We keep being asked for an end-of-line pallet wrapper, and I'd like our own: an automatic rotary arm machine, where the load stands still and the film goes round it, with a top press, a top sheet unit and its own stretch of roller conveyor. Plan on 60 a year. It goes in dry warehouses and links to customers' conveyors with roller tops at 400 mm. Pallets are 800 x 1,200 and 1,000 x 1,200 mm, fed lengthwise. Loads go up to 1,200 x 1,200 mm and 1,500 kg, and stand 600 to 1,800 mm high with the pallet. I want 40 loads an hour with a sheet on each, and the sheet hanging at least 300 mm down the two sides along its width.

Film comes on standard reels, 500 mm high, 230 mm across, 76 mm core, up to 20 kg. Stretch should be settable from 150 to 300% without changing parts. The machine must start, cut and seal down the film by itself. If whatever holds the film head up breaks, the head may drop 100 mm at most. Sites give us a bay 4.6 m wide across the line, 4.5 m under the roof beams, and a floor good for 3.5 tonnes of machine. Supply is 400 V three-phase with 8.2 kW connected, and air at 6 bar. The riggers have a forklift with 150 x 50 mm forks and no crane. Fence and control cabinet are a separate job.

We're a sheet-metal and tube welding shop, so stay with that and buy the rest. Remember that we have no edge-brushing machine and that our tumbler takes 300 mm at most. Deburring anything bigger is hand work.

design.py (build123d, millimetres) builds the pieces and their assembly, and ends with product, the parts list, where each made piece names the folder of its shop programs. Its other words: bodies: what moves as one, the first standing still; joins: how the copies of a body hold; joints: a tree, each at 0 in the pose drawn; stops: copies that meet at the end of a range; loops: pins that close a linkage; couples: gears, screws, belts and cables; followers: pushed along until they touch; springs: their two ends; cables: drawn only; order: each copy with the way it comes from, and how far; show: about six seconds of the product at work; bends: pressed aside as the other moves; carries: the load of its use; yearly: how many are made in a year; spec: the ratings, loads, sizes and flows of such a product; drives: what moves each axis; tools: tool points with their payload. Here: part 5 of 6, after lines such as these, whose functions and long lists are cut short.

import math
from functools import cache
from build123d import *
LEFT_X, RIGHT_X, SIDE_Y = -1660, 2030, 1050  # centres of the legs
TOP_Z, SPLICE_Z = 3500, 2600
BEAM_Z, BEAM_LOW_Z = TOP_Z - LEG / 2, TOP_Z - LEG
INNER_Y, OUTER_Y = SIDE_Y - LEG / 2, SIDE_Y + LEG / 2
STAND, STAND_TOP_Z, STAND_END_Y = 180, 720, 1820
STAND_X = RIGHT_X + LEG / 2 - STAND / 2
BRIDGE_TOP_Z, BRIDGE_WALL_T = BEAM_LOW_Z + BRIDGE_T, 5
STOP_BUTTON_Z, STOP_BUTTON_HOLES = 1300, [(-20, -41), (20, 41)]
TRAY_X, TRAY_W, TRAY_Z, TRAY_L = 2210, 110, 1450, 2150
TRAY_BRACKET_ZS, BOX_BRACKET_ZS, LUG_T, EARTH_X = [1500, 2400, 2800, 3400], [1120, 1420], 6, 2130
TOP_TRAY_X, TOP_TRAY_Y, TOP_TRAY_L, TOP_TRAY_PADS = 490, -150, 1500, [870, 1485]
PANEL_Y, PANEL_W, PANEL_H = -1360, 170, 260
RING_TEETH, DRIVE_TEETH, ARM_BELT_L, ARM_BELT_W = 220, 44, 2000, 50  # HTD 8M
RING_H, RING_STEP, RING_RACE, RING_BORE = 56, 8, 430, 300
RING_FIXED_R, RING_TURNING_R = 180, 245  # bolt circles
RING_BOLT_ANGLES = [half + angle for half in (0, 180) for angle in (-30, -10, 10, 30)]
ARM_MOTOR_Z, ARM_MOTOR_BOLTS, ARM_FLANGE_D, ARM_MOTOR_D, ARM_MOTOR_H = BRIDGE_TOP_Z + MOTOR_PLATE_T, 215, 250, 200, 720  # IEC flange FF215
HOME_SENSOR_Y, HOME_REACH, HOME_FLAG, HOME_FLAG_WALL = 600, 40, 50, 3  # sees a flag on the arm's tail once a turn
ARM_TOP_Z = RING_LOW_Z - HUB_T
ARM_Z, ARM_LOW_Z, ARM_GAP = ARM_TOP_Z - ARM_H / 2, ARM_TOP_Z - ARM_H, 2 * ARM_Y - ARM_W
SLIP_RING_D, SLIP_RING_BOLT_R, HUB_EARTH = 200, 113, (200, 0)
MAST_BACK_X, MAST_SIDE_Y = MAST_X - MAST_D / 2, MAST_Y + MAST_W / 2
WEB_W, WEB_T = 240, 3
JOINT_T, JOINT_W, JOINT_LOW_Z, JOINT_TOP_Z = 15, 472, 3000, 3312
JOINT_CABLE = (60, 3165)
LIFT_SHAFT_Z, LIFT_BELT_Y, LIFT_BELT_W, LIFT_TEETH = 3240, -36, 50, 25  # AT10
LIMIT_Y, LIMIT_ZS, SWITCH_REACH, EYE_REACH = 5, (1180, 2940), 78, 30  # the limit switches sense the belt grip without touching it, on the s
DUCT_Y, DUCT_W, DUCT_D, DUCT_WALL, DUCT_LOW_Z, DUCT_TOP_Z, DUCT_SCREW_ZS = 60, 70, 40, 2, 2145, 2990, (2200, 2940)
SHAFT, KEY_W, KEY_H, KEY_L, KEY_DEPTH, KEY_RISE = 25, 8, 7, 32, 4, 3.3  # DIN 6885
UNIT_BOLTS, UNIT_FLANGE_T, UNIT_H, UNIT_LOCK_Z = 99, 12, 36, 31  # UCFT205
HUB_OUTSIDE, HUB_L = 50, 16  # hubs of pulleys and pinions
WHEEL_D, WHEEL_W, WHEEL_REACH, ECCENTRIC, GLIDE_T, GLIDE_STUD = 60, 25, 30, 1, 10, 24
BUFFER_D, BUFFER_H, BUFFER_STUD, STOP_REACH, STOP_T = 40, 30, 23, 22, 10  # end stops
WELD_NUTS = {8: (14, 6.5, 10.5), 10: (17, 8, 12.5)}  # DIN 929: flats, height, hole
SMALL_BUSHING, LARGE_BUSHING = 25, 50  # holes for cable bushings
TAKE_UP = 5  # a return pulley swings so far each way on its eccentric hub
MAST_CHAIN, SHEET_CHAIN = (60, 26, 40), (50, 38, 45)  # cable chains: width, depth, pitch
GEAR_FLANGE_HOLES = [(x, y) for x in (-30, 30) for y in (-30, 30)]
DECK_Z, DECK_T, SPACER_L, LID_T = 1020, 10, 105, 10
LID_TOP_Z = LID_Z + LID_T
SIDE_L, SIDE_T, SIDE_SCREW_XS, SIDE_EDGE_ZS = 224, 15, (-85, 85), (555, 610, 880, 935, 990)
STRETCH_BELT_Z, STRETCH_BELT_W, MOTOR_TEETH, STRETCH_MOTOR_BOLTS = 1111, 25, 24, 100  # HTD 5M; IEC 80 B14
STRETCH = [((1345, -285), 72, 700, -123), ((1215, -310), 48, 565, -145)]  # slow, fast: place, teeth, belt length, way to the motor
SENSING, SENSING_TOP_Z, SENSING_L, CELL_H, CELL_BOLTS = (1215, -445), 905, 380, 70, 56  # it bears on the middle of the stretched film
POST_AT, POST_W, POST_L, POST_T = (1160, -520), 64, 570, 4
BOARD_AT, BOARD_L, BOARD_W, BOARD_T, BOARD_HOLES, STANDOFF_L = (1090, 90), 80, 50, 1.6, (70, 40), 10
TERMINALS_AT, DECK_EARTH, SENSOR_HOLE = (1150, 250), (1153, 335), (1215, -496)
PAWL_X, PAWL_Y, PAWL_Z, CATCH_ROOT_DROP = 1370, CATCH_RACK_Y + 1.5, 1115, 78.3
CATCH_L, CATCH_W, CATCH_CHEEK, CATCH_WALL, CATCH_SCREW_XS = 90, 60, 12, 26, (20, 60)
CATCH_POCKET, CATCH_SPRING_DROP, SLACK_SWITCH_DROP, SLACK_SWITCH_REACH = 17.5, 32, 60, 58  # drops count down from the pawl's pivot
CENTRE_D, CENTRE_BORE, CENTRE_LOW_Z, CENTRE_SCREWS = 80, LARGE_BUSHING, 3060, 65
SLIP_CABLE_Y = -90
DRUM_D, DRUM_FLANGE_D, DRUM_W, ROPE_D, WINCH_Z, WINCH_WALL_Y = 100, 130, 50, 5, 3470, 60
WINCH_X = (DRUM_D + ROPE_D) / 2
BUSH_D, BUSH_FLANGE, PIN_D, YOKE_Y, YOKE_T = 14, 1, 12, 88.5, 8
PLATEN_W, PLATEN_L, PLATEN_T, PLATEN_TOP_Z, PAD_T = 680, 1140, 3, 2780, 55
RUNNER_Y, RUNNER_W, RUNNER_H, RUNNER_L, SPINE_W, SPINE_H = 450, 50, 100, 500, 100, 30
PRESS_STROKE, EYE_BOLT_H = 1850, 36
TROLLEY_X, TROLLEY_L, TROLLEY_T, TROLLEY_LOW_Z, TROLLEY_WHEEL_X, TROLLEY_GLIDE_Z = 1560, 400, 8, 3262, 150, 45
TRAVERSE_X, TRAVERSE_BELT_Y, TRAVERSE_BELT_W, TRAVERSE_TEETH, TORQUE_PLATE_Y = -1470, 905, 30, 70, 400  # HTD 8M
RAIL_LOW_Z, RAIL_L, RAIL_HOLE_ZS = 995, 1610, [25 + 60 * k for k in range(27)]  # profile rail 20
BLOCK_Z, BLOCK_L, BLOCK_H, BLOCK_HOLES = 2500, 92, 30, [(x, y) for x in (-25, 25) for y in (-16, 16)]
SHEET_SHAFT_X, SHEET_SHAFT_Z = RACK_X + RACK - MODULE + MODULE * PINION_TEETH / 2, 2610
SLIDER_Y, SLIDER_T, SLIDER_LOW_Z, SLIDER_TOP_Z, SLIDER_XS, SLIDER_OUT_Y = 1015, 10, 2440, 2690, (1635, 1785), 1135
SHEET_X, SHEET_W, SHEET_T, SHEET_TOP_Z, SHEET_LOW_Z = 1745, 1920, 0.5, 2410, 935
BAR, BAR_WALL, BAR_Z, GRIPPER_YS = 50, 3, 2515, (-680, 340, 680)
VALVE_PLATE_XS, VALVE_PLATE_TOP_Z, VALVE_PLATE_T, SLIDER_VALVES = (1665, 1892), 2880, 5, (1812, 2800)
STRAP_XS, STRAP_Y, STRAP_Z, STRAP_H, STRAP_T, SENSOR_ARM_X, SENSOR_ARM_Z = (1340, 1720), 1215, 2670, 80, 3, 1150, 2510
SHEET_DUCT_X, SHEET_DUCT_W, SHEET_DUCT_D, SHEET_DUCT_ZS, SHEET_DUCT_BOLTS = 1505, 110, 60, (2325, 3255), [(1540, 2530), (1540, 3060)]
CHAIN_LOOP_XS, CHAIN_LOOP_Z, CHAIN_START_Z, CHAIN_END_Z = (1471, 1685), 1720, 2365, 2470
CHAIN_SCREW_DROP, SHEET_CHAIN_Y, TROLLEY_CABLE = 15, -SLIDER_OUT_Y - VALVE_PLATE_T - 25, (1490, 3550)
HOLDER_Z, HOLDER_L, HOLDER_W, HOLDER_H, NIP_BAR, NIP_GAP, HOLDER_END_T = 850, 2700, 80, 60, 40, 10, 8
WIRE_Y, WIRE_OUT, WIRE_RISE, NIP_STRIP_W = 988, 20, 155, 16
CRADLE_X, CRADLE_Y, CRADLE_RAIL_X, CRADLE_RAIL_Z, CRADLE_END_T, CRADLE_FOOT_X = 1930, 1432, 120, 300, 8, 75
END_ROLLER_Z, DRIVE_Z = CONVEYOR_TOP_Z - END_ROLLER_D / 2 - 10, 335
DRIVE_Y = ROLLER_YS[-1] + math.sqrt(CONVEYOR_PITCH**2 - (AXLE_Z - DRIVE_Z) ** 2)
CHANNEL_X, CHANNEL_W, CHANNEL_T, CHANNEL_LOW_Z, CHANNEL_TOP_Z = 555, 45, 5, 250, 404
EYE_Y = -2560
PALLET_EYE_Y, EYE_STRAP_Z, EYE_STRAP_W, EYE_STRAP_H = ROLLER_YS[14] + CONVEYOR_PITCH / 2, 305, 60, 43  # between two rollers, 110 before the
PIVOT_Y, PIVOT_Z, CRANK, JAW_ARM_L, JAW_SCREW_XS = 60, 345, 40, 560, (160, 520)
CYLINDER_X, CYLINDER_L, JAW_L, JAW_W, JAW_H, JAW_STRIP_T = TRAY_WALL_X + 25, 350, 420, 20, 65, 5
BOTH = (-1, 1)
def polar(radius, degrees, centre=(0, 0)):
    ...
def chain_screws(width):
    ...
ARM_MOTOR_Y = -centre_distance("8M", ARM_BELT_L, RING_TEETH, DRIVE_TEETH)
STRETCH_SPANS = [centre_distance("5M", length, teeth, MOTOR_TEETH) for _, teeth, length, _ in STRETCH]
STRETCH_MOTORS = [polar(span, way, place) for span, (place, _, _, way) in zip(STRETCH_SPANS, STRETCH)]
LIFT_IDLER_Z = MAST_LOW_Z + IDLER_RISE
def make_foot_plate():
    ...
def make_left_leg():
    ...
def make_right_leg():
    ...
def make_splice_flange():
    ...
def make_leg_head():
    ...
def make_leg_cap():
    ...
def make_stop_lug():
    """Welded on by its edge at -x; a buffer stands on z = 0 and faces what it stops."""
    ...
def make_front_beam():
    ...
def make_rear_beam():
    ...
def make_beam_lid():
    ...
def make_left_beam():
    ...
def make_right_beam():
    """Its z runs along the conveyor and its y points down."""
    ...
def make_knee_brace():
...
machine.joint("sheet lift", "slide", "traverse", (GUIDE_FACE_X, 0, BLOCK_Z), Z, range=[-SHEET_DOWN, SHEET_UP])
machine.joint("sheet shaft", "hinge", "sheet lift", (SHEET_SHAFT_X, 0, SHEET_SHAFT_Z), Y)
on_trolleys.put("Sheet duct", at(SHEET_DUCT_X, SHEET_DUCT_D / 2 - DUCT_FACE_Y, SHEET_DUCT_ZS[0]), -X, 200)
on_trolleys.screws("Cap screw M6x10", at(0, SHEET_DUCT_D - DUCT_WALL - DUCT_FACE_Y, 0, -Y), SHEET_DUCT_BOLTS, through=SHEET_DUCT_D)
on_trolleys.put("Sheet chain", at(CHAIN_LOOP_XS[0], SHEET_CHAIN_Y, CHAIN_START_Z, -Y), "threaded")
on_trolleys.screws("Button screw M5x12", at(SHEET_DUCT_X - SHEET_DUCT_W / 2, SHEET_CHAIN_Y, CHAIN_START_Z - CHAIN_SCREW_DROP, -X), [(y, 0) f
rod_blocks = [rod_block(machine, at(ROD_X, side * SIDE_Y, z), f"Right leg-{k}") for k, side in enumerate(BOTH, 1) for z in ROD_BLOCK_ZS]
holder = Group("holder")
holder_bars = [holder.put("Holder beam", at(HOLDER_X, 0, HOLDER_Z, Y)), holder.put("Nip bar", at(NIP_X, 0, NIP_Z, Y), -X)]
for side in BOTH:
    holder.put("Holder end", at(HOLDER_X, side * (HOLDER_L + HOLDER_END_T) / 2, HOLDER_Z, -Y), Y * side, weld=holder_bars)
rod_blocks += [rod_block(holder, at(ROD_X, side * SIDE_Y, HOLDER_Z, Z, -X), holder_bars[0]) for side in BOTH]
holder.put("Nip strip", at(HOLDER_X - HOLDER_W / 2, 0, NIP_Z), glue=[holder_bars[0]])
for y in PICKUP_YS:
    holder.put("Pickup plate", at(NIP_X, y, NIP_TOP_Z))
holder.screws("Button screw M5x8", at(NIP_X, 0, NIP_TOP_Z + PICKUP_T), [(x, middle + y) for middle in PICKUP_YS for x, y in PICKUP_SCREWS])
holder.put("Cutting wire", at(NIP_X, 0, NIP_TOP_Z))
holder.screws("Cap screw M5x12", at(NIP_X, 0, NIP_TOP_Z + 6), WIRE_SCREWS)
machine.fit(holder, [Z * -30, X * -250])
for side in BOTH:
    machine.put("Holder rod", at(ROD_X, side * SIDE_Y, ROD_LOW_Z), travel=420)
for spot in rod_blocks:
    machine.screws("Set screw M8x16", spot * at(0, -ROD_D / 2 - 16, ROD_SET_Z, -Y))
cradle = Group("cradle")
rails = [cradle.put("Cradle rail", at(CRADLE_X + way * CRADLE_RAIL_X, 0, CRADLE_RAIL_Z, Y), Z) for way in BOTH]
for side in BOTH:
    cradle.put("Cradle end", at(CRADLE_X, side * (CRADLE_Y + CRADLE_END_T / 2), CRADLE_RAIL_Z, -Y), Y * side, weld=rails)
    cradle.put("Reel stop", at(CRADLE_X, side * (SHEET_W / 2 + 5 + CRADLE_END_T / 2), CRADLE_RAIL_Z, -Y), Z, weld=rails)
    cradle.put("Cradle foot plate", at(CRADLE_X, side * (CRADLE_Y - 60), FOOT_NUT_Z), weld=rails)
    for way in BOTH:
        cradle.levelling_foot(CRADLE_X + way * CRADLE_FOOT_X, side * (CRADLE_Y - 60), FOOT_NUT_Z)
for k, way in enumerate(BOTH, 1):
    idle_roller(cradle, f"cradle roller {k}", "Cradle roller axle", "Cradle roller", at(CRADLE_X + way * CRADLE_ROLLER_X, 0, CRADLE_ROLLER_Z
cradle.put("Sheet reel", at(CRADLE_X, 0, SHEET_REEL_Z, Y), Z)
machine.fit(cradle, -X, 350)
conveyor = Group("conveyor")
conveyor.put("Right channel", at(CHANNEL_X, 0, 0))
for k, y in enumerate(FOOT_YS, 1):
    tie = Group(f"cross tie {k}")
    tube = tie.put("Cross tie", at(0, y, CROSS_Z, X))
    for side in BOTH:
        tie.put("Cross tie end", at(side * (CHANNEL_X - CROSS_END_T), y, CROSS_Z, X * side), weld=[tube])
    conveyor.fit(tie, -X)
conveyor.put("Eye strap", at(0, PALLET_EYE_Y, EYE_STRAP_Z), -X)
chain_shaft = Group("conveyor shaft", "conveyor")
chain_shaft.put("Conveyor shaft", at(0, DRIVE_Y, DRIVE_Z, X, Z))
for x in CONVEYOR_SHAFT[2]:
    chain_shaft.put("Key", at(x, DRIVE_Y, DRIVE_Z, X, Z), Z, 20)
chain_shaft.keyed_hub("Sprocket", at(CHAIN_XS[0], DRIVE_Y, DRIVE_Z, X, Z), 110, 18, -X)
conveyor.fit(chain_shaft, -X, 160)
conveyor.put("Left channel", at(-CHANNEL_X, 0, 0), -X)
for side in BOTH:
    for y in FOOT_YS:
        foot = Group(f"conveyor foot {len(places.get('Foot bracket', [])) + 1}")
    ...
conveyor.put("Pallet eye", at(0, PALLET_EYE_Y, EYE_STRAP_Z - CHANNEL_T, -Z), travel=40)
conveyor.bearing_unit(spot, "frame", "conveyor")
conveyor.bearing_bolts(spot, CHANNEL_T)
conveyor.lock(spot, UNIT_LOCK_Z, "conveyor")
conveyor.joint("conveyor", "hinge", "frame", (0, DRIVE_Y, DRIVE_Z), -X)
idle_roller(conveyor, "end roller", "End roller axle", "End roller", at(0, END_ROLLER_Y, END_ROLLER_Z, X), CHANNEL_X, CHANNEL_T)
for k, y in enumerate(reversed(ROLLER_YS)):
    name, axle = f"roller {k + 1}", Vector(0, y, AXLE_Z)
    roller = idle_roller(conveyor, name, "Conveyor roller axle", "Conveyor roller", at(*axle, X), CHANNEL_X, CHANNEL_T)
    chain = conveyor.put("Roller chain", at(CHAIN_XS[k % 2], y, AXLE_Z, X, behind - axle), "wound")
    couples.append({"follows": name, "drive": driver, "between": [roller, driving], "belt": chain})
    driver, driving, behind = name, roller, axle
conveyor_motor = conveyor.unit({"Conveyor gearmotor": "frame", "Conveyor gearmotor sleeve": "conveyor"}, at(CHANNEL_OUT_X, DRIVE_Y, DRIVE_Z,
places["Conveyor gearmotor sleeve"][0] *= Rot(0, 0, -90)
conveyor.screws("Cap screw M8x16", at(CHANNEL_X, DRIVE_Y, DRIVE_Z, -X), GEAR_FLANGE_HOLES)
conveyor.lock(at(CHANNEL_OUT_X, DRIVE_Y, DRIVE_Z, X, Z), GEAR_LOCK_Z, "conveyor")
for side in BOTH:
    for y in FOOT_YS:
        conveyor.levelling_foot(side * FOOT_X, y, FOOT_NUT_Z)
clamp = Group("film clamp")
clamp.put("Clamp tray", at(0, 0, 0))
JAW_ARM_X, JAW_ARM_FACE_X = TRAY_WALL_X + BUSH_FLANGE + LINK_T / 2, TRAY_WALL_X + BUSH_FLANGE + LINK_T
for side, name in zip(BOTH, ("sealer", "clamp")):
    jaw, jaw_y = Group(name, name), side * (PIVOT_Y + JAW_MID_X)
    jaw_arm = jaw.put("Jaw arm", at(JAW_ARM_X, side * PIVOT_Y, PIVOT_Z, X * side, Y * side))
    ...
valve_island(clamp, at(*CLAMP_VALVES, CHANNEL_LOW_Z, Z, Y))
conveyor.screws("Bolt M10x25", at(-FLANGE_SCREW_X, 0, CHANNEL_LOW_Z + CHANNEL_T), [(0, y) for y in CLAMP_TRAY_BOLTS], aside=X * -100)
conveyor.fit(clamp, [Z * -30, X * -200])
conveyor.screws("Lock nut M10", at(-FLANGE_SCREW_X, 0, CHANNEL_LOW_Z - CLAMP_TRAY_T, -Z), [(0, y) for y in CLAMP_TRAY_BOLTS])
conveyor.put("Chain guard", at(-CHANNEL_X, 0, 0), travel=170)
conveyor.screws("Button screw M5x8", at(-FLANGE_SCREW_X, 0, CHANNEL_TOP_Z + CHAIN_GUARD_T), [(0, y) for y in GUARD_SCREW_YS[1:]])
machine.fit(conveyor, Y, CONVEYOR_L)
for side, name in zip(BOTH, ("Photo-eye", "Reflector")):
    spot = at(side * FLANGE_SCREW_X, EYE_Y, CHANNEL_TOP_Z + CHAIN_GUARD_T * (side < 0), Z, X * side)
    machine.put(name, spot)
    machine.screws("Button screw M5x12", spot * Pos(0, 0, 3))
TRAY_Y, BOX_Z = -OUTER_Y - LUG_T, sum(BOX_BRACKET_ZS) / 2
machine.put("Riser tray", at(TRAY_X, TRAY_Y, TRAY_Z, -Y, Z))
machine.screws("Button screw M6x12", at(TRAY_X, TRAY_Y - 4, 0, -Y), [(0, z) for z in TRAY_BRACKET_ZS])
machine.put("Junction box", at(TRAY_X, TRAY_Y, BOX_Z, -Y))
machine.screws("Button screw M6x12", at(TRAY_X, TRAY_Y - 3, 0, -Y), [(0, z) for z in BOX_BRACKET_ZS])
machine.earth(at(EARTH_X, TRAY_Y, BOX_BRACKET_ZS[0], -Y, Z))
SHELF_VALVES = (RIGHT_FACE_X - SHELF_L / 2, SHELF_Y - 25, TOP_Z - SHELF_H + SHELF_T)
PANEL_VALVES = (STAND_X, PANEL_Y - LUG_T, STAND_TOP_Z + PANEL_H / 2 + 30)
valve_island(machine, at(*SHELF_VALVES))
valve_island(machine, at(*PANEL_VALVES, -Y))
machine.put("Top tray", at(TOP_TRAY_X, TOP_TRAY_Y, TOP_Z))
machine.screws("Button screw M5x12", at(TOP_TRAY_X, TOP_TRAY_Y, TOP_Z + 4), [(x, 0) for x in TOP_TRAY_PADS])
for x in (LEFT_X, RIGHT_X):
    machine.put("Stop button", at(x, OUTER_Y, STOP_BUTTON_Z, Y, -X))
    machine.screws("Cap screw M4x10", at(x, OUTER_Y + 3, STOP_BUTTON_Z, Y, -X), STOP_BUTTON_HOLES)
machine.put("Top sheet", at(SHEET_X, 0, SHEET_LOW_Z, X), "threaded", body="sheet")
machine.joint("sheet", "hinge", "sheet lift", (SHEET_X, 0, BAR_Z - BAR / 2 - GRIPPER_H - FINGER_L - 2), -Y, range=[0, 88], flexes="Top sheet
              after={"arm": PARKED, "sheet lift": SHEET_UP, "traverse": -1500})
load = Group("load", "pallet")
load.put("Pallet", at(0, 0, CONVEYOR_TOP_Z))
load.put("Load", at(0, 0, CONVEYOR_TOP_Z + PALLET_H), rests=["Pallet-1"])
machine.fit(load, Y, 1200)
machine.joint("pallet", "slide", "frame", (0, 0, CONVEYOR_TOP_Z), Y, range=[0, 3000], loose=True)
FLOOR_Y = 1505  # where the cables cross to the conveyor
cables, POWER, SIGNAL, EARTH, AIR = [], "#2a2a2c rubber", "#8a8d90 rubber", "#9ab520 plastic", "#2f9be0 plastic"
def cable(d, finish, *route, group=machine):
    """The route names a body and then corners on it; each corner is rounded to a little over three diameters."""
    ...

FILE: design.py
def riser(lane, x, d, layer=0):
    """From the junction box up the tray and over onto the right beam, at x."""
    y = TRAY_Y - 18 - 22 * layer
    return ["frame", (TRAY_X + lane, y, BOX_BRACKET_ZS[1] - 15), (TRAY_X + lane, y, TRAY_Z + TRAY_L + 45 + 25 * layer), (x, -900, TOP_Z + 9 + d / 2)]


def to_bridge(lane, d, end_x):
    """On along the right beam and the top tray."""
    x, z = RIGHT_X + 30 + lane, TOP_Z + 9 + d / 2
    return [*riser(lane, x, d), (x, TOP_TRAY_Y + lane, z), (end_x, TOP_TRAY_Y + lane, z)]


def along_stand(lane, end_y):
    """From under the junction box along the stand's outer side."""
    y, z = TRAY_Y - 12 - 14 * lane, STAND_TOP_Z - 30 - 16 * lane
    return ["frame", (TRAY_X, y, BOX_BRACKET_ZS[0] + 15), (TRAY_X, y, z), (STAND_X + STAND / 2 + 8, -900, z), (STAND_X + STAND / 2 + 8, end_y, z)]


def to_conveyor(lane, end_x):
    """On, down behind the stand and across the floor."""
    y = FLOOR_Y - 12 * lane
    return [*along_stand(lane, y), (STAND_X + STAND / 2 + 8, y, 7), (end_x, y, 7)]


def to_clamp(lane, x, end_y, end_x):
    """On, under the left channel and out to the end of the clamp's tray."""
    under = CHANNEL_LOW_Z - 8
    return [*to_conveyor(lane, x), (x, FLOOR_Y - 12 * lane, under), (x, end_y, under), (end_x, end_y, under)]


def to_slider(lane):
    """Along the front beam in a loop that rolls with the trolley, down the duct and through the chain."""
    y, x, chain_y, (hole_x, hole_z) = -1005 - 12 * lane, TROLLEY_CABLE[0] + 7 * lane, SHEET_CHAIN_Y - 8 * lane, TROLLEY_CABLE
    left, right = CHAIN_LOOP_XS
    loop = [(*polar((right - left) / 2 / math.cos(math.radians(15)), 195 + 30 * k, ((left + right) / 2, CHAIN_LOOP_Z)),) for k in range(6)]
    return [(1990 + 12 * lane, y, TOP_Z + 4), (150, y, TOP_Z + 4), (150, y, hole_z), "traverse", (hole_x - 100, y, hole_z), (x, y, hole_z), (x, chain_y - 8, hole_z), (left, chain_y, SHEET_DUCT_ZS[1] - 100),
            *[(u, chain_y, z) for u, z in loop], "sheet lift", (right, chain_y, CHAIN_END_Z + 40 + 14 * lane)]


ARM_BOX_Y, WINCH_BOX, TRAVERSE_BOX = ARM_MOTOR_Y - 135, (WINCH_X + 42, 240, WINCH_Z + 148), (TRAVERSE_X + 148, TORQUE_PLATE_Y + 172, BEAM_Z + 42)
cable(16, POWER, *to_bridge(-36, 16, 250), (250, ARM_BOX_Y, TOP_Z + 17), (0, ARM_BOX_Y, TOP_Z + 17), (0, ARM_BOX_Y, ARM_MOTOR_Z + 380))
cable(20, POWER, *to_bridge(-14, 20, 200), (0, SLIP_CABLE_Y, TOP_Z + 19), (0, SLIP_CABLE_Y, ARM_TOP_Z + 70))
cable(12, POWER, *to_bridge(6, 12, 300), (300, WINCH_BOX[1], TOP_Z + 15), (300, *WINCH_BOX[1:]), WINCH_BOX)
cable(5, SIGNAL, *to_bridge(18, 5, 330), (330, HOME_SENSOR_Y, TOP_Z + 11), (0, HOME_SENSOR_Y, TOP_Z + 11), (0, HOME_SENSOR_Y, BRIDGE_TOP_Z + 18))
cable(12, POWER, *riser(31, 2091, 12), (2091, 1000, TOP_Z + 8), (LEFT_X, 1000, TOP_Z + 8), (LEFT_X, TRAVERSE_BOX[1], TOP_Z + 8), (*TRAVERSE_BOX[:2], TOP_Z + 70), TRAVERSE_BOX)
cable(6, SIGNAL, *riser(43, 2103, 6), (2103, 1030, TOP_Z + 5), (LEFT_X, 1030, TOP_Z + 5), (LEFT_X, OUTER_Y + 45, TOP_Z + 12), (LEFT_X, OUTER_Y + 45, STOP_BUTTON_Z + 34))
ROPE = (("frame", WINCH_Z), ("frame", CENTRE_LOW_Z - YOKE_T), ("press", PLATEN_TOP_Z + SPINE_H + YOKE_T + EYE_BOLT_H))  # drum, guide bush, eye bolt
# The rope's turns on the drum and its swaged ends are left out
cables.append({"d": ROPE_D, "finish": "steel", "through": [[body, [0, 0, z], [0, 0, -1]] for body, z in ROPE]})

ROTOR_Z, UNDER_ARM_Z = ARM_TOP_Z - 50, ARM_LOW_Z + 4
left, right = MAST_CHAIN_XS
cable(14, POWER, "arm", (80, DUCT_Y, ROTOR_Z), (170, DUCT_Y, ROTOR_Z), (260, DUCT_Y, UNDER_ARM_Z), (1000, DUCT_Y, UNDER_ARM_Z), (1120, *JOINT_CABLE), (1285, *JOINT_CABLE), (left + 4, DUCT_Y, DUCT_TOP_Z),
      (left, DUCT_Y, DUCT_LOW_Z + 60), "carriage", (left, DUCT_Y, MAST_CHAIN_LOOP_Z - (right - left) / 2), (right, DUCT_Y, MAST_CHAIN_LOOP_Z - (right - left) / 2), (right, DUCT_Y, LID_TOP_Z + 70),
      (1410, 140, LID_TOP_Z + 70), (1370, TERMINALS_AT[1], LID_TOP_Z + 70), (TERMINALS_AT[0] + 14, TERMINALS_AT[1], LID_TOP_Z + 70), (TERMINALS_AT[0] + 14, TERMINALS_AT[1], DECK_Z + DECK_T + 66), group=on_arm)
cable(12, POWER, "arm", (44, 90, ROTOR_Z), (150, 120, ROTOR_Z), (260, 120, UNDER_ARM_Z), (950, 120, UNDER_ARM_Z), (1090, 120, 3090), (1090, 500, 3090), (1090, 500, LIFT_SHAFT_Z - 92), group=on_arm)
DOWN_THE_WEB = [(1190, LIMIT_Y - 20, JOINT_LOW_Z - 90), (1236, LIMIT_Y - 20, JOINT_LOW_Z - 140), (1236, LIMIT_Y - 20, LIMIT_ZS[0] + 80), (1236, LIMIT_Y, LIMIT_ZS[0] + 9)]
for y, onward in ((LIMIT_Y - 20, DOWN_THE_WEB), (LIMIT_Y, [(1190, LIMIT_Y, LIMIT_ZS[1]), (MAST_BACK_X - WEB_T - 18, LIMIT_Y, LIMIT_ZS[1])])):
    cable(5, SIGNAL, "arm", (math.sqrt(100**2 - y**2), y, ROTOR_Z), (170, y, ROTOR_Z), (260, y, UNDER_ARM_Z), (1190, y, UNDER_ARM_Z), *onward, group=on_arm)
y, z = TRAY_Y - EARTH_SLEEVE / 2, BOX_BRACKET_ZS[0]
cable(4, EARTH, "frame", (EARTH_X, y, z + EARTH_TAG_L), (EARTH_X, y, z + 60), (EARTH_X - 10, y - 25, z + 110), (TRAY_X - 60, y - 25, z + 110))
z = ARM_TOP_Z - EARTH_SLEEVE / 2
cable(4, EARTH, "arm", (HUB_EARTH[0] - EARTH_TAG_L, 0, z), (140, 0, z), (140, 0, ROTOR_Z), (SLIP_RING_D / 2, 0, ROTOR_Z), group=on_arm)
z = DECK_Z + DECK_T + EARTH_SLEEVE / 2
cable(4, EARTH, "carriage", (DECK_EARTH[0], DECK_EARTH[1] - EARTH_TAG_L, z), (DECK_EARTH[0], TERMINALS_AT[1] + 25, z), group=on_arm)
PLUG_Z, MOTOR_BOX_Z, INSIDE_Z = DECK_Z + DECK_T + 66, LID_TOP_Z + 100, DECK_Z + DECK_T + 20
for x, (motor_x, motor_y) in zip((TERMINALS_AT[0] - 2, TERMINALS_AT[0] - 15), STRETCH_MOTORS):
    cable(9, POWER, "carriage", (x, TERMINALS_AT[1], PLUG_Z), (x, TERMINALS_AT[1], LID_TOP_Z + 40), (x, -150, LID_TOP_Z + 40), (motor_x, motor_y + 190, MOTOR_BOX_Z), (motor_x, motor_y + 123, MOTOR_BOX_Z), group=on_arm)
BOARD_Z = DECK_Z + DECK_T + STANDOFF_L + BOARD_T + 4
cable(5, SIGNAL, "carriage", (1110, TERMINALS_AT[1] - 25, INSIDE_Z), (1110, 180, INSIDE_Z), (BOARD_AT[0], 150, BOARD_Z), (BOARD_AT[0], BOARD_AT[1] + BOARD_W / 2, BOARD_Z), group=on_arm)
cable(4, SIGNAL, "carriage", (BOARD_AT[0], BOARD_AT[1] - BOARD_W / 2, BOARD_Z), (BOARD_AT[0], SENSOR_HOLE[1] + 6, INSIDE_Z), (SENSOR_HOLE[0], SENSOR_HOLE[1] + 6, INSIDE_Z),
      (SENSOR_HOLE[0], SENSOR_HOLE[1] + 6, DECK_Z - 32), (SENSING[0], SENSING[1] - 22, DECK_Z - 32), group=on_arm)
x, z = PAWL_X + CATCH_FRONT_X + CATCH_L + 12, PAWL_Z - SLACK_SWITCH_DROP
cable(4, SIGNAL, "carriage", (x, PAWL_Y + 9, z), (x, 190, z), (1195, 190, z), (1195, TERMINALS_AT[1] - 25, z), group=on_arm)
for k, z in enumerate(POST_EYE_ZS):
    x, (hole_x, hole_y) = 1172 + 8 * k, SENSOR_HOLE
    cable(4, SIGNAL, "carriage", (x, TERMINALS_AT[1] - 25, INSIDE_Z), (x, hole_y - 3, INSIDE_Z + 6 + 6 * k), (hole_x - 3 + 6 * k, hole_y - 3, INSIDE_Z + 6 + 6 * k), (hole_x - 3 + 6 * k, hole_y - 3, DECK_Z - 60),
          (hole_x - 3 + 6 * k, POST_AT[1] + 10, DECK_Z + z), (POST_AT[0] + EYE_REACH, POST_AT[1] + 10, DECK_Z + z), group=on_arm)

# The sheet unit's two cables are flat, 6 thick.
SLIDER_PLUG = (SLIDER_VALVES[0] + 46, -SLIDER_OUT_Y - VALVE_PLATE_T - 60)
SHELF_PLUG_X, SHELF_PLUG_Z = SHELF_VALVES[0] + 46, SHELF_VALVES[2] + 60
cable(6, POWER, *riser(20, 2002, 6, 1), *to_slider(1), (1800, SHEET_CHAIN_Y - 8, 2560), (1800, -845, 2560), (1800, -845, SHEET_SHAFT_Z + 148), (SHEET_SHAFT_X + 42, -845, SHEET_SHAFT_Z + 148))
cable(6, SIGNAL, *riser(8, 1990, 6, 1), *to_slider(0), (SLIDER_PLUG[0], SLIDER_PLUG[1] - 40, 2650), (SLIDER_PLUG[0], SLIDER_PLUG[1] - 40, SLIDER_VALVES[1]), (*SLIDER_PLUG, SLIDER_VALVES[1]))
cable(6, AIR, "frame", (SHELF_VALVES[0] - 15, SHELF_VALVES[1] - 20, SHELF_PLUG_Z - 2), (SHELF_VALVES[0] - 15, SHELF_VALVES[1] - 20, TOP_Z + 20), (1900, -500, TOP_Z + 20), (1968, -600, TOP_Z + 4), *to_slider(-1),
      (1770, SHEET_CHAIN_Y + 8, 2560), (1770, SHEET_CHAIN_Y + 8, SLIDER_VALVES[1] - 40))
cable(6, SIGNAL, *riser(-4, 2010, 6, 1), (2010, SHELF_VALVES[1], TOP_Z + 12), (SHELF_PLUG_X, SHELF_VALVES[1], TOP_Z + 12), (SHELF_PLUG_X, SHELF_VALVES[1], SHELF_PLUG_Z))
for k in range(3):
    x, (_, foot, *on) = PANEL_VALVES[0] - 10 + 18 * k, riser(-40 + 12 * k, 1974 + 10 * k, 8, 1)
    cable(8, AIR, "frame", (x, PANEL_Y - 22, PANEL_VALVES[2] + 40), (x, PANEL_Y - 22, 1040), (foot[0], TRAY_Y - 100, 1120), (foot[0], TRAY_Y - 100, TRAY_Z), (*foot[:2], TRAY_Z + 200), *on,
          (on[-1][0], -340 + 14 * k, TOP_Z + 30), (SHELF_VALVES[0] - 51 + 18 * k, -340 + 14 * k, TOP_Z + 40), (SHELF_VALVES[0] - 51 + 18 * k, SHELF_VALVES[1] + 10, TOP_Z - 30), (SHELF_VALVES[0] - 51 + 18 * k, SHELF_VALVES[1] + 10, SHELF_PLUG_Z - 2))
for k, y in enumerate(GRIPPER_YS):
    x, z = 1815 + 10 * k, BAR_Z - BAR / 2 - 25
    cable(6, AIR, "sheet lift", (x, SHEET_CHAIN_Y + 8, SLIDER_VALVES[1] - 40), (x, SHEET_CHAIN_Y + 8, z), (x, y, z), (SHEET_X + 20, y, z))
cable(4, SIGNAL, "sheet lift", (1760, -1160, SLIDER_VALVES[1] + 40), (1760, -1160, 2870), (1700, -STRAP_Y - 8, 2870), (1700, -STRAP_Y - 8, STRAP_Z), (STRAP_XS[0] + 28, -STRAP_Y - 8, STRAP_Z), (STRAP_XS[0] + 28, -STRAP_Y - 8, STRAP_Z - 260))
cable(4, SIGNAL, "sheet lift", (1848, SHEET_CHAIN_Y + 8, SLIDER_VALVES[1] - 40), (1848, SHEET_CHAIN_Y + 8, 2475), (1848, 1008, 2475), (SENSOR_ARM_X + 40, 1008, 2475), (SENSOR_ARM_X + 13, 1035, 2400), (SENSOR_ARM_X + 13, 1035, SENSOR_ARM_Z - 260))

CLAMP_PLUG_Z, SEAL_X = CHANNEL_LOW_Z + 60, JAW_ARM_FACE_X + JAW_W / 2
cable(10, POWER, *to_conveyor(0, 745), (745, DRIVE_Y - 148, 7), (745, DRIVE_Y - 148, DRIVE_Z - 42))
cable(4, SIGNAL, "frame", (-9, PALLET_EYE_Y, 280), (-525, PALLET_EYE_Y, 280), (-525, PALLET_EYE_Y, 240), (-624, PALLET_EYE_Y, 240), (-624, PALLET_EYE_Y, 340), (-624, 46, 340), (-624, 46, CLAMP_PLUG_Z))
cable(5, SIGNAL, *to_conveyor(1, -549), (-549, FLOOR_Y - 12, 253), (-549, EYE_Y - 30, 253), (-549, EYE_Y - 50, 215), (-652, EYE_Y - 50, 215), (-652, EYE_Y - 50, 480), (-652, EYE_Y - 18, 480))
cable(6, SIGNAL, *to_clamp(2, -568, 450, -648), (-648, 450, 350), (-648, 46, 350), (-648, 46, CLAMP_PLUG_Z))
cable(8, POWER, *to_clamp(3, -578, 465, -665), (-665, 465, 385), (-665, 0, 385), "sealer", (SEAL_X, -130, 385), (SEAL_X, -PIVOT_Y - JAW_MID_X + JAW_L / 2, 385))
cable(8, AIR, "frame", (PANEL_VALVES[0] + 50, PANEL_Y - 22, PANEL_VALVES[2] - 40), (PANEL_VALVES[0] + 50, PANEL_Y - 22, 770), (2160, PANEL_Y - 22, 770), (2160, -1250, 610), *to_clamp(5, -589, 650, -630)[3:-1],
      (-625, 550, CHANNEL_LOW_Z - 8), (-625, 450, CHANNEL_LOW_Z + 20), (-625, 60, CHANNEL_LOW_Z + 20))
for side, name in zip(BOTH, ("sealer", "clamp")):
    for x, reach in ((-648, 28), (-662, 187)):
        y = side * (CYLINDER_PIN_Y - reach)
        cable(6, AIR, "frame", (x, side * 60, CHANNEL_LOW_Z + 20), (x, y, CHANNEL_LOW_Z + 20), f"{name} cylinder", (x, y, CYLINDER_Z + 10), (CYLINDER_X + 22.5, y, CYLINDER_Z))
cable(6, SIGNAL, *along_stand(4, OUTER_Y + 45)[:2], (TRAY_X, TRAY_Y - 68, STAND_TOP_Z + 30), (2125, -900, STAND_TOP_Z + 30), (2125, OUTER_Y + 30, STAND_TOP_Z + 30), (RIGHT_X, OUTER_Y + 30, STAND_TOP_Z + 30), (RIGHT_X, OUTER_Y + 30, STOP_BUTTON_Z - 34))
cable(6, SIGNAL, "frame", (TRAY_X - 60, TRAY_Y - 50, 1170), (2110, TRAY_Y - 50, 1170), (2110, PANEL_Y - 110, 1020), (PANEL_VALVES[0] + 46, PANEL_Y - 110, PANEL_VALVES[2]), (PANEL_VALVES[0] + 46, PANEL_Y - 64, PANEL_VALVES[2]))
for side in BOTH:
    y, z = side * (OUTER_Y + 70), STAND_TOP_Z + 55
    start = [(TRAY_X - 16, y, BOX_BRACKET_ZS[0] + 15), (TRAY_X - 16, y, z)] if side < 0 else [(TRAY_X - 16, TRAY_Y - 16, BOX_BRACKET_ZS[0] + 15), (TRAY_X - 16, TRAY_Y - 16, z), (2125, -900, z), (2125, y, z)]
    cable(6, POWER, "frame", *start, (1845, y, z), (1845, y, HOLDER_Z + 50), (1845, side * WIRE_Y, HOLDER_Z + 50), (NIP_X - WIRE_OUT + 6, side * WIRE_Y, HOLDER_Z + 50))

# Materials and finishes

S235, S355, DC01, DX51D, C45, FREE_CUTTING = "mild steel S235", "structural steel S355", "steel DC01", "galvanised steel DX51D", "steel C45", "free-cutting steel 11SMnPb30"
AL6061, AL5052 = "aluminium 6061-T6", "aluminium 5052-H32"
S690, WEAR_STEEL, SPRING_STEEL = "structural steel S690QL", "wear steel 450 HB", "spring steel"
GREY, BLUE, BLACK, ZINC = "#dcdce0 paint", "#123f8c paint", "black paint", "zinc steel"
MADE = {
    (S235, GREY): ["Foot plate", "Left leg", "Right leg", "Splice flange", "Leg head", "Leg cap", "Front beam", "Rear beam", "Beam lid", "Left beam", "Right beam", "Knee brace",
                   "Stand beam", "Stand post", "Fork tube", "Bridge plate", "Bridge wall", "Bridge rib", "Tray bracket", "Valve shelf", "Valve panel", "Torque plate", "Motor plate",
                   "Centre tube", "Centre plate", "Winch wall", "Head yoke", "Foot yoke", "Platen", "Platen runner", "Platen spine", "Counterweight",
                   "Cradle end", "Cradle rail", "Cradle foot plate", "Reel stop", "Beam stop lug"],
    (S235, BLUE): ["Hub plate", "Arm beam", "Arm cross tube", "Weight tray", "Arm end plate", "Mast back plate", "Mast upright", "Mast web", "Mast foot", "Mast gusset",
                   "Head floor", "Head cheek", "Hood", "Hood lid", "Trolley frame", "Belt post", "Front hanger", "Rear hanger", "Hanger brace", "Mast stop lug", "Stop bar", "Home flag"],
    (S235, BLACK): ["Short inner link", "Long inner link", "Short outer link", "Long outer link", "Inner link tube", "Outer link tube"],
    (S235, ZINC): ["Mast duct", "Idler bracket", "Lift bracket", "Sensor post", "Guide bar", "Tie bar", "Tie bar end", "Sheet duct", "Slider cheek", "Block plate", "Gripper bar",
                   "Valve plate", "Sensor strap", "Sensor arm", "Holder beam", "Nip bar", "Holder end", "Left channel", "Right channel", "Cross tie", "Cross tie end",
                   "Foot bracket", "Foot nut", "Eye strap", "Clamp tray", "Jaw arm", "Guide stop lug", "Belt feeler"],
    (DC01, BLUE): ["Trolley cover"],
    (DC01, BLACK): ["Bumper", "Back cover", "Front panel"],
    (DC01, "#e8c020 paint"): ["Warning flap"],
    (DX51D, ZINC): ["Chain guard", "Pickup plate"],
    (C45, "bright steel"): ["Lift shaft", "Traverse shaft", "Sheet shaft", "Conveyor shaft"],
    (C45, "blackened steel"): ["Pinion", "Winch drum"],
    (S355, "bright steel"): ["Roller shaft", "Roller end", "Roller core"],
    (S690, BLUE): ["Catch rack"],
    (WEAR_STEEL, "blackened steel"): ["Catch pawl"],
    (SPRING_STEEL, "spring steel"): ["Catch spring"],
    (FREE_CUTTING, ZINC): ["Idler axle", "Sensing axle", "Reel axle", "Holder rod"],
    (AL5052, BLACK): ["Deck", "Motor deck"],
    (AL5052, "aluminium"): ["Side plate", "Trolley tie"],
    (AL6061, "aluminium"): ["Deck spacer", "Lift belt grip", "Traverse belt grip", "Idler roller", "Reel mandrel", "Reel cap", "Axle socket", "Rod block", "Clamp jaw", "Catch block"],
    (AL6061, "#1a9a62 paint"): ["Sensing roller"],
    ("rubber NBR", "#e8402a rubber"): ["Slow roller sleeve", "Fast roller sleeve"],
    ("rubber NBR", "black rubber"): ["Jaw strip"],
    ("foam", "#a39a90 foam"): ["Platen pad"],
    ("FR4", "green"): ["Amplifier board"],
}
SHARED = {"Slow roller sleeve": "roller_sleeve", "Fast roller sleeve": "roller_sleeve", "Beam stop lug": "stop_lug", "Mast stop lug": "stop_lug"}
pieces = {name: {"folder": SHARED.get(name, name.lower().replace(" ", "_")), "material": material, "finish": finish} for (material, finish), names in MADE.items() for name in names}

STANDARDS = {"Bolt": "ISO4017", "Nut": "ISO4032", "Lock nut": "ISO7040", "Thin nut": "ISO4035", "Washer": "ISO7089", "Cap screw": "ISO4762", "Button screw": "ISO7380", "Set screw": "ISO4026", "Rod": "ROD"}
pieces |= {name: {"bought": f"{standard} {name.split()[-1]}"} for name in places for kind, standard in STANDARDS.items() if name.startswith(f"{kind} M")}
pieces |= {f"{ring} ring {size}": {"bought": f"BEARING {size}"} for ring in ("Inner", "Outer") for size in ("6805", "6005")}
PITCHES = {3: 0.5, 5: 0.8, 6: 1, 8: 1.25, 10: 1.5, 12: 1.75, 16: 2, 18: 1}


def thread(d, start, end, male=False):
    return {"male": male, "d": d, "pitch": PITCHES[d], "from": list(start), "to": list(end)}


def tapped(d, points, z0, z1):
    return [thread(d, (x, y, z0), (x, y, z1)) for x, y in points]


def stud(d, z0, z1):
    return [thread(d, (0, 0, z0), (0, 0, z1), male=True)]


def set_screw_hole(d, outside, inside, z):
    return [thread(d, (outside / 2, 0, z), (inside / 2, 0, z))]


def lock_hole(outside, z):
    return [thread(6, (0, -outside / 2, z), (0, -SHAFT / 2, z))]


def chain_threads(width, depth, _):
    return [thread(5, (-depth / 2, -CHAIN_SCREW_DROP, z), (12 - depth / 2, -CHAIN_SCREW_DROP, z)) for z in chain_screws(width)]


def buy(title, *parts, **words):
    """The pieces of one bought item, each as (name, finish, grams) or with its threads as well."""
    for name, finish, grams, *threads in parts:
        pieces[name] = {"bought": title, "finish": finish, "grams": grams, **({"threads": threads[0]} if threads else {}), **words}


STEEL, MOTOR, PLASTIC = "bright steel", "#3a3c40 paint", "black plastic"
for length in (10, 20, 25, 50, 60):
    buy(f"shoulder screw ISO 7379 12 x {length}, M10", (f"Shoulder screw 12x{length}", "blackened steel", 24 + length, stud(10, 0, -16)), material="steel")
for d, (_, height, _) in WELD_NUTS.items():
    buy(f"hexagon weld nut DIN 929 M{d}", (f"Weld nut M{d}", STEEL, d - 2, tapped(d, [(0, 0)], -1, height)), material="steel")
buy("blind rivet nut M8, flat head, sheet 3-5.5, steel", ("Rivet nut", ZINC, 7.3, tapped(8, [(0, 0)], -11, -19)), material="steel")
buy("insulated earth ring tag M6 for 6 mm2, offset barrel", ("Ring terminal", "tin", 2), material="copper")
buy("self-adhesive felt strip 16 x 10", ("Nip strip", "#55575a felt", 60), material="felt")
buy("star knob screw M12 x 30", ("Thumb screw", PLASTIC, 70, stud(12, 0, -30)))
buy("eye bolt DIN 580 M8, 140 kg", ("Eye bolt", ZINC, 50, stud(8, 0, -13)), material="steel")
buy("feather key 8 x 7 x 32, round ends", ("Key", STEEL, 13), material="steel")
buy("shaft circlip DIN 471 25 x 1.2, groove 23.9 x 1.3", ("Circlip", "blackened spring steel", 1.8), material="spring steel")
buy("hexagon standoff M3 x 10, male and female", ("Standoff", "brass", 2, stud(3, 0, -6) + tapped(3, [(0, 0)], STANDOFF_L, 2)), material="brass")
buy("two-bolt flange bearing unit UCFT205, with grub screws, greased for life", ("Bearing housing", MOTOR, 450), ("Bearing insert", STEEL, 110, lock_hole(33.7, UNIT_LOCK_Z)))
buy("steel-backed PTFE plain bearing, bore 12, outside 14, 9 long with its collar of 20", ("Bush", "bronze", 4), material="steel")

for name, wall in (("Mast wheel", SIDE_T), ("Trolley wheel", TROLLEY_T)):
    buy(f"track wheel 60 x 25 on an eccentric stud M12 x {wall + 16}, polyamide on ball bearings",
        (f"{name} stud", ZINC, 140, [thread(12, (ECCENTRIC, 0, 0), (ECCENTRIC, 0, -wall - 16), male=True)]), (name, "#e6e0cc plastic", 110))
buy("acetal guide pad 44 on a steel stud M8", ("Glide", "white plastic", 28, stud(8, 1.5, -GLIDE_STUD)))
buy("rubber buffer 40 x 30 M8, stud 23 mm", ("Buffer", "black rubber", 70, stud(8, 0, -BUFFER_STUD)))
buy(f"profile rail and carriage 20, long, {RAIL_L} long, 21.2 kN", ("Rail", "ground steel", 3560), ("Rail block", "ground steel", 390, tapped(5, BLOCK_HOLES, BLOCK_H, BLOCK_H - 10)), material="bearing steel")
buy("rack, module 2, 20 x 20, C45", ("Rack", "blackened steel", 4430), material="steel")
buy("levelling foot 110, M16 x 300, to be anchored", ("Levelling foot", ZINC, 1100, stud(16, 330, 40)), material="steel")

buy("four-point slewing ring 560 x 300, sealed, toothed HTD 8M x 220",
    ("Ring fixed", STEEL, 32000, tapped(16, [polar(RING_FIXED_R, 15 + 30 * k) for k in range(12)], RING_H + RING_STEP, RING_H + RING_STEP - 35)),
    ("Ring turning", STEEL, 40000, tapped(16, [polar(RING_TURNING_R, angle) for angle in RING_BOLT_ANGLES], 0, 35)), material="steel")
buy("through-bore slip ring 80, 12 ways 400 V 16 A and 18 signal ways",
    ("Slip ring stator", "aluminium", 3000, [thread(8, (way * 55, 0, SLIP_SET_Z), (way * CENTRE_D / 2, 0, SLIP_SET_Z)) for way in BOTH]), ("Slip ring rotor", "aluminium", 5000))
buy("timing pulley HTD 8M x 50, 44 teeth, bore 35", ("Drive pulley", "blackened steel", 4000, set_screw_hole(8, 62, 42, -ARM_BELT_W / 2 - 12.5)), material="steel")
buy("timing pulley HTD 5M x 25, 24 teeth, bore 19", ("Motor pulley", STEEL, 260, set_screw_hole(6, 40, 25, -STRETCH_BELT_W / 2 - 8.5)), material="steel")
for name, belt, teeth, width, grams in (("Slow roller", "5M", STRETCH[0][1], STRETCH_BELT_W, 810), ("Fast roller", "5M", STRETCH[1][1], STRETCH_BELT_W, 380),
                                        ("Lift", "AT10", LIFT_TEETH, LIFT_BELT_W, 680), ("Traverse", "8M", TRAVERSE_TEETH, TRAVERSE_BELT_W, 1950)):
    buy(f"timing pulley {belt} x {width}, {teeth} teeth, bore 25", (f"{name} pulley", "aluminium", grams, set_screw_hole(8, HUB_OUTSIDE, 32, hub_middle(width))), material="aluminium")
for name, belt, teeth, width, grams in (("Lift", "AT10", LIFT_TEETH, LIFT_BELT_W, 550), ("Traverse", "8M", TRAVERSE_TEETH, TRAVERSE_BELT_W, 2100)):
    buy(f"toothed idler {belt} x {width}, {teeth} teeth, on ball bearings and an eccentric hub", (f"{name} idler", "aluminium", grams), (f"{name} idler hub", STEEL, 320, tapped(12, [(TAKE_UP, 0)], width / 2 + 5, width / 2 - 25)))
buy(f"timing belt HTD 8M x {ARM_BELT_W}, {ARM_BELT_L} long", ("Arm belt", "black rubber", 560), material="rubber", flexible=True)
for speed, (_, _, length, _) in zip(("Slow", "Fast"), STRETCH):
    buy(f"timing belt HTD 5M x {STRETCH_BELT_W}, {length} long", (f"{speed} roller belt", "black rubber", round(0.093 * length)), material="rubber", flexible=True)
buy("timing belt AT10 x 50, steel cords, cut 5570 long", ("Lift belt", "#f4f4f0 rubber", 1700), material="rubber", flexible=True)
buy("timing belt HTD 8M x 30, steel cords, cut 7200 long", ("Traverse belt", "black rubber", 1400), material="rubber", flexible=True)
buy("sprocket 10B-1, 13 teeth, bore 25", ("Sprocket", "blackened steel", 450, set_screw_hole(8, HUB_OUTSIDE, 32, 18)), material="steel")
buy("roller chain 10B-1, simplex, 30 pitches", ("Roller chain", "blackened steel", 450), material="steel")
for name, title, half, axle_grams, grams in (("Conveyor roller", "pallet roller 76 x 3 with two sprockets 10B-1", CHANNEL_X, 2700, 6500), ("End roller", "conveyor roller 50 x 3", CHANNEL_X, 2700, 4000),
                                             ("Cradle roller", "conveyor roller 60 x 3", CRADLE_Y, 7000, 12500)):
    buy(f"{title}, {2 * half} between walls, on sealed bearings", (f"{name} axle", ZINC, axle_grams, [thread(10, (0, 0, way * half), (0, 0, way * (half - 25))) for way in BOTH]), (name, ZINC, grams))

buy("helical gear motor 400 V 3 kW, ratio 8.2, with brake and encoder, flange FF215", ("Arm motor", MOTOR, 52000), ("Arm motor shaft", STEEL, 1280))
buy("bevel gear motor 400 V 0.75 kW, ratio 24, with brake and encoder, hollow shaft 25", ("Lift gearmotor", "aluminium", 24000), ("Lift gearmotor sleeve", STEEL, 750, lock_hole(40, LIFT_GEAR_LOCK_Z)))
buy("three-phase motor IEC 80 B14, 400 V 1.1 kW, 1400 rpm",
    ("Stretch motor", BLACK, 11300, tapped(6, [polar(STRETCH_MOTOR_BOLTS / 2, 45 + 90 * k) for k in range(4)], 0, 14)), ("Stretch motor shaft", STEEL, 420))
for name, output, rating, grams in (("Winch", "output", "0.37 kW, ratio 40, with brake and encoder, shaft 25", 12000), ("Traverse", "gearmotor sleeve", "0.37 kW, ratio 25, with brake and encoder, hollow shaft 25", 12000),
                                    ("Sheet", "gearmotor sleeve", "0.37 kW, ratio 15, with brake and encoder, hollow shaft 25", 12000), ("Conveyor", "gearmotor sleeve", "0.55 kW, ratio 20, hollow shaft 25", 11500)):
    buy(f"bevel gear motor 400 V {rating}", (f"{name} gearmotor", "#77797c paint", grams, tapped(8, GEAR_FLANGE_HOLES, 0, 14)), (f"{name} {output}", STEEL, 1700) if output == "output" else (f"{name} {output}", STEEL, 620, lock_hole(40, GEAR_LOCK_Z)))
buy("round air cylinder 40 x 80 with rod eye and two reed switches, 754 N at 6 bar", ("Cylinder barrel", "stainless steel", 750), ("Cylinder rod", STEEL, 420))
buy("air cylinder gripper 20 x 15, one moving jaw, spring return, 180 N at 6 bar", ("Gripper", "aluminium", 480, tapped(6, [(0, way * 14) for way in BOTH], 0, -16)), ("Gripper finger", "aluminium", 90))
buy("valve island 24 V 5 W, five 5/2 valves, M12 plugs", ("Valve island", "#4a4e52 plastic", 900))
buy("seal bar with cutting wire 24 V 200 W, with thermostat and thermal fuse", ("Seal bar", "aluminium", 1200))
buy("cutting wire 48 V 400 W on two sprung insulators, with thermal fuse", ("Cutting wire", "stainless steel", 300))
for name, reach in (("Limit switch", SWITCH_REACH), ("Home switch", HOME_REACH)):
    buy(f"inductive switch M18 x 1, {reach + 18} long, 24 V, range 15", (name, "nickel", reach + 30, stud(18, 0, -reach)))
buy(f"inductive safety switch M18 x 1, flush, {SLACK_SWITCH_REACH + 18} long, 24 V, two outputs, angled plug, range 8 mm", ("Slack belt switch", "nickel", 90, stud(18, 0, -SLACK_SWITCH_REACH)))
buy("photo-eye M18 x 1, 24 V", ("Film eye", "nickel", 60, stud(18, 0, -EYE_REACH)))
buy("photo-eye M18 x 1 with background suppression, 24 V, angled plug, range 100 mm", ("Pallet eye", "nickel", 60, stud(18, 0, -EYE_REACH)))
buy("photo-eye 24 V on a drop rod", ("Drop sensor", ZINC, 160))
buy("retro-reflective photo-eye 24 V on its angle", ("Photo-eye", ZINC, 190))
buy("reflector on its angle", ("Reflector", ZINC, 160))
buy("radial load cell 500 N, 350 ohm bridge, M12 stud", ("Load cell", "stainless steel", 900, stud(12, -CELL_H, -CELL_H - 20) + tapped(8, [polar(CELL_BOLTS / 2, angle) for angle in (0, 180)], 0, -14)))
buy("plug-in terminal block, 18 ways 400 V 16 A, keyed", ("Terminal block", "#8a8d90 plastic", 330))
buy("junction box IP65 with earth stud and two keyed plugs, 400 V 32 A", ("Junction box", "#c8ccd0 paint", 2600))
buy("emergency stop station, two break contacts 24 V", ("Stop button", "#e8c020 plastic", 220))
for size, hole in (("Small", SMALL_BUSHING), ("Large", LARGE_BUSHING)):
    buy(f"ribbed grommet bushing for a {hole} hole, PA6", (f"{size} bushing", PLASTIC, round(hole / 14)), material="PA6")
buy("wire mesh tray 110 x 54, 2150 long", ("Riser tray", ZINC, 2200), material="steel")
buy("wire mesh tray 110 x 54, 1500 long", ("Top tray", ZINC, 1500), material="steel")
buy("cable chain 60 x 26, radius 44, with end brackets", ("Mast chain", PLASTIC, 900, chain_threads(*MAST_CHAIN)))
buy("cable chain 50 x 38, radius 100, with end brackets", ("Sheet chain", PLASTIC, 1000, chain_threads(*SHEET_CHAIN)))

buy("stretch film reel 500 x 230 on a 76 core", ("Film reel", "white plastic", 17000), prop=True)
buy("top sheet reel 1920 x 130", ("Sheet reel", "#e4e4e8 plastic", 15000), prop=True)
buy("top sheet, polyethylene film", ("Top sheet", "#e4e4e8 plastic", 150), prop=True, flexible=True, material="LDPE")
buy("pallet 1000 x 1200", ("Pallet", "pine", 28000), prop=True)
buy("pallet carton 1000 x 1200, triple wall", ("Load", "#1c4f7c paint", 25000), prop=True)

def copies(name, piece):
    return [(place, piece) for place in places[name]]


if __name__ == "__main__":
    assembly = Compound(children=[
        *[place * piece for place, piece in copies("Foot plate", make_foot_plate())],  # Foot plate
        *[place * piece for place, piece in copies("Left leg", make_left_leg())],  # Left leg
        *[place * piece for place, piece in copies("Splice flange", make_splice_flange())],  # Splice flange
        *[place * piece for place, piece in copies("Stand beam", make_stand_beam())],  # Stand beam
        *[place * piece for place, piece in copies("Stand post", make_stand_post())],  # Stand post
        *[place * piece for place, piece in copies("Right leg", make_right_leg())],  # Right leg
        *[place * piece for place, piece in copies("Valve panel", make_valve_panel())],  # Valve panel
        *[place * piece for place, piece in copies("Tray bracket", make_tray_bracket())],  # Tray bracket
        *[place * piece for place, piece in copies("Bridge plate", make_bridge_plate())],  # Bridge plate
        *[place * piece for place, piece in copies("Bridge wall", make_bridge_wall())],  # Bridge wall
        *[place * piece for place, piece in copies("Bridge rib", make_bridge_rib())],  # Bridge rib
        *[place * piece for place, piece in copies("Front beam", make_front_beam())],  # Front beam
        *[place * piece for place, piece in copies("Rear beam", make_rear_beam())],  # Rear beam
        *[place * piece for place, piece in copies("Beam stop lug", make_stop_lug())],  # Beam stop lug
        *[place * piece for place, piece in copies("Fork tube", make_fork_tube())],  # Fork tube
        *[place * piece for place, piece in copies("Beam lid", make_beam_lid())],  # Beam lid
        *[place * piece for place, piece in copies("Left beam", make_left_beam())],  # Left beam
        *[place * piece for place, piece in copies("Leg head", make_leg_head())],  # Leg head
        *[place * piece for place, piece in copies("Leg cap", make_leg_cap())],  # Leg cap
        *[place * piece for place, piece in copies("Knee brace", make_knee_brace())],  # Knee brace
        *[place * piece for place, piece in copies("Right beam", make_right_beam())],  # Right beam
        *[place * piece for place, piece in copies("Valve shelf", make_valve_shelf())],  # Valve shelf
        *[place * piece for place, piece in copies("Torque plate", make_torque_plate())],  # Torque plate
        *[place * piece for place, piece in copies("Ring fixed", make_ring_fixed())],  # Ring fixed
        *[place * piece for place, piece in copies("Ring turning", make_ring_turning())],  # Ring turning
        *[place * piece for place, piece in copies("Motor plate", make_motor_plate())],  # Motor plate
        *[place * piece for place, piece in copies("Arm motor", make_arm_motor())],  # Arm motor
        *[place * piece for place, piece in copies("Arm motor shaft", make_arm_motor_shaft())],  # Arm motor shaft
        *[place * piece for place, piece in copies("Drive pulley", make_drive_pulley())],  # Drive pulley
        *[place * piece for place, piece in copies("Arm belt", make_belt("8M", RING_TEETH, DRIVE_TEETH, -ARM_MOTOR_Y, ARM_BELT_W))],  # Arm belt
        *[place * piece for place, piece in copies("Home switch", make_sensor(HOME_REACH, 18))],  # Home switch
        *[place * piece for place, piece in copies("Small bushing", make_cable_bushing(SMALL_BUSHING))],  # Small bushing
        *[place * piece for place, piece in copies("Centre tube", make_centre_tube())],  # Centre tube
        *[place * piece for place, piece in copies("Centre plate", make_centre_plate())],  # Centre plate
        *[place * piece for place, piece in copies("Winch wall", make_winch_wall())],  # Winch wall
        *[place * piece for place, piece in copies("Large bushing", make_cable_bushing(LARGE_BUSHING))],  # Large bushing
        *[place * piece for place, piece in copies("Hub plate", make_hub_plate())],  # Hub plate
        *[place * piece for place, piece in copies("Arm beam", make_arm_beam())],  # Arm beam
        *[place * piece for place, piece in copies("Arm cross tube", make_arm_cross_tube())],  # Arm cross tube
        *[place * piece for place, piece in copies("Weight tray", make_weight_tray())],  # Weight tray
        *[place * piece for place, piece in copies("Home flag", make_home_flag())],  # Home flag
        *[place * piece for place, piece in copies("Arm end plate", make_arm_end_plate())],  # Arm end plate
        *[place * piece for place, piece in copies("Ring terminal", make_ring_terminal())],  # Ring terminal
        *[place * piece for place, piece in copies("Counterweight", make_counterweight())],  # Counterweight
        *[place * piece for place, piece in copies("Slip ring stator", make_slip_ring_stator())],  # Slip ring stator
        *[place * piece for place, piece in copies("Slip ring rotor", make_slip_ring_rotor())],  # Slip ring rotor
        *[place * piece for place, piece in copies("Deck", make_deck())],  # Deck
        *[place * piece for place, piece in copies("Catch block", make_catch_block())],  # Catch block
        *[place * piece for place, piece in copies("Catch spring", make_catch_spring())],  # Catch spring
        *[place * piece for place, piece in copies("Catch pawl", make_catch_pawl())],  # Catch pawl
        *[place * piece for place, piece in copies("Belt feeler", make_belt_feeler())],  # Belt feeler
        *[place * piece for place, piece in copies("Slack belt switch", make_sensor(SLACK_SWITCH_REACH, 18))],  # Slack belt switch
        *[place * piece for place, piece in copies("Side plate", make_side_plate())],  # Side plate
        *[place * piece for place, piece in copies("Glide", make_glide())],  # Glide
        *[place * piece for place, piece in copies("Mast wheel stud", make_wheel_stud(SIDE_T))],  # Mast wheel stud
        *[place * piece for place, piece in copies("Mast wheel", make_wheel())],  # Mast wheel
        *[place * piece for place, piece in copies("Trolley tie", make_trolley_tie())],  # Trolley tie
        *[place * piece for place, piece in copies("Front panel", make_front_panel())],  # Front panel
        *[place * piece for place, piece in copies("Deck spacer", make_deck_spacer())],  # Deck spacer
        *[place * piece for place, piece in copies("Motor deck", make_motor_deck())],  # Motor deck
        *[place * piece for place, piece in copies("Bearing housing", make_bearing_housing())],  # Bearing housing
        *[place * piece for place, piece in copies("Bearing insert", make_bearing_insert())],  # Bearing insert
        *[place * piece for place, piece in copies("Roller shaft", make_roller_shaft())],  # Roller shaft
        *[place * piece for place, piece in copies("Roller end", make_roller_end())],  # Roller end
        *[place * piece for place, piece in copies("Roller core", make_roller_core())],  # Roller core
        *[place * piece for place, piece in copies("Slow roller sleeve", make_roller_sleeve())],  # Slow roller sleeve
        *[place * piece for place, piece in copies("Key", make_key())],  # Key
        *[place * piece for place, piece in copies("Slow roller pulley", make_pulley("5M", STRETCH[0][1], STRETCH_BELT_W))],  # Slow roller pulley
        *[place * piece for place, piece in copies("Stretch motor", make_stretch_motor())],  # Stretch motor
        *[place * piece for place, piece in copies("Stretch motor shaft", make_stretch_motor_shaft())],  # Stretch motor shaft
        *[place * piece for place, piece in copies("Motor pulley", make_motor_pulley())],  # Motor pulley
        *[place * piece for place, piece in copies("Fast roller sleeve", make_roller_sleeve())],  # Fast roller sleeve
        *[place * piece for place, piece in copies("Fast roller pulley", make_pulley("5M", STRETCH[1][1], STRETCH_BELT_W))],  # Fast roller pulley
        *[place * piece for place, piece in copies("Idler roller", make_idler_roller())],  # Idler roller
        *[place * piece for place, piece in copies("Inner ring 6805", make_inner_ring(IDLER_BEARING))],  # Inner ring 6805
        *[place * piece for place, piece in copies("Outer ring 6805", make_outer_ring(IDLER_BEARING))],  # Outer ring 6805
        *[place * piece for place, piece in copies("Idler axle", make_idler_axle())],  # Idler axle
        *[place * piece for place, piece in copies("Circlip", make_circlip())],  # Circlip
        *[place * piece for place, piece in copies("Axle socket", make_axle_socket())],  # Axle socket
        *[place * piece for place, piece in copies("Reel mandrel", make_reel_mandrel())],  # Reel mandrel
        *[place * piece for place, piece in copies("Inner ring 6005", make_inner_ring(REEL_BEARING))],  # Inner ring 6005
        *[place * piece for place, piece in copies("Outer ring 6005", make_outer_ring(REEL_BEARING))],  # Outer ring 6005
        *[place * piece for place, piece in copies("Reel axle", make_reel_axle())],  # Reel axle
        *[place * piece for place, piece in copies("Load cell", make_load_cell())],  # Load cell
        *[place * piece for place, piece in copies("Sensing roller", make_sensing_roller())],  # Sensing roller
        *[place * piece for place, piece in copies("Sensing axle", make_sensing_axle())],  # Sensing axle
        *[place * piece for place, piece in copies("Sensor post", make_sensor_post())],  # Sensor post
        *[place * piece for place, piece in copies("Film eye", make_sensor(EYE_REACH, EYE_REACH))],  # Film eye
        *[place * piece for place, piece in copies("Standoff", make_standoff())],  # Standoff
        *[place * piece for place, piece in copies("Amplifier board", make_amplifier_board())],  # Amplifier board
        *[place * piece for place, piece in copies("Terminal block", make_terminal_block())],  # Terminal block
        *[place * piece for place, piece in copies("Slow roller belt", make_belt("5M", STRETCH[0][1], MOTOR_TEETH, STRETCH_SPANS[0], STRETCH_BELT_W))],  # Slow roller belt
        *[place * piece for place, piece in copies("Fast roller belt", make_belt("5M", STRETCH[1][1], MOTOR_TEETH, STRETCH_SPANS[1], STRETCH_BELT_W))],  # Fast roller belt
        *[place * piece for place, piece in copies("Bumper", make_bumper())],  # Bumper
        *[place * piece for place, piece in copies("Back cover", make_back_cover())],  # Back cover
        *[place * piece for place, piece in copies("Warning flap", make_warning_flap())],  # Warning flap
        *[place * piece for place, piece in copies("Film reel", make_film_reel())],  # Film reel
        *[place * piece for place, piece in copies("Reel cap", make_reel_cap())],  # Reel cap
        *[place * piece for place, piece in copies("Thumb screw", make_thumb_screw())],  # Thumb screw
        *[place * piece for place, piece in copies("Mast foot", make_mast_foot())],  # Mast foot
        *[place * piece for place, piece in copies("Mast upright", make_mast_upright())],  # Mast upright
        *[place * piece for place, piece in copies("Catch rack", make_catch_rack())],  # Catch rack
        *[place * piece for place, piece in copies("Mast web", make_mast_web())],  # Mast web
        *[place * piece for place, piece in copies("Mast back plate", make_mast_back_plate())],  # Mast back plate
        *[place * piece for place, piece in copies("Head floor", make_head_floor())],  # Head floor
        *[place * piece for place, piece in copies("Mast gusset", make_mast_gusset())],  # Mast gusset
        *[place * piece for place, piece in copies("Head cheek", make_head_cheek())],  # Head cheek
        *[place * piece for place, piece in copies("Mast stop lug", make_stop_lug())],  # Mast stop lug
        *[place * piece for place, piece in copies("Buffer", make_buffer())],  # Buffer
        *[place * piece for place, piece in copies("Idler bracket", make_idler_bracket())],  # Idler bracket
        *[place * piece for place, piece in copies("Lift idler hub", make_idler_hub(LIFT_BELT_W))],  # Lift idler hub
        *[place * piece for place, piece in copies("Lift idler", make_idler_pulley("AT10", LIFT_TEETH, LIFT_BELT_W))],  # Lift idler
        *[place * piece for place, piece in copies("Limit switch", make_sensor(SWITCH_REACH, 18))],  # Limit switch
        *[place * piece for place, piece in copies("Mast duct", make_mast_duct())],  # Mast duct
        *[place * piece for place, piece in copies("Stop bar", make_stop_bar())],  # Stop bar
        *[place * piece for place, piece in copies("Lift shaft", make_lift_shaft())],  # Lift shaft
        *[place * piece for place, piece in copies("Lift pulley", make_pulley("AT10", LIFT_TEETH, LIFT_BELT_W))],  # Lift pulley
        *[place * piece for place, piece in copies("Lift bracket", make_lift_bracket())],  # Lift bracket
        *[place * piece for place, piece in copies("Lift belt grip", make_lift_belt_grip())],  # Lift belt grip
        *[place * piece for place, piece in copies("Lift belt", make_belt("AT10", LIFT_TEETH, LIFT_TEETH, LIFT_SHAFT_Z - LIFT_IDLER_Z, LIFT_BELT_W))],  # Lift belt
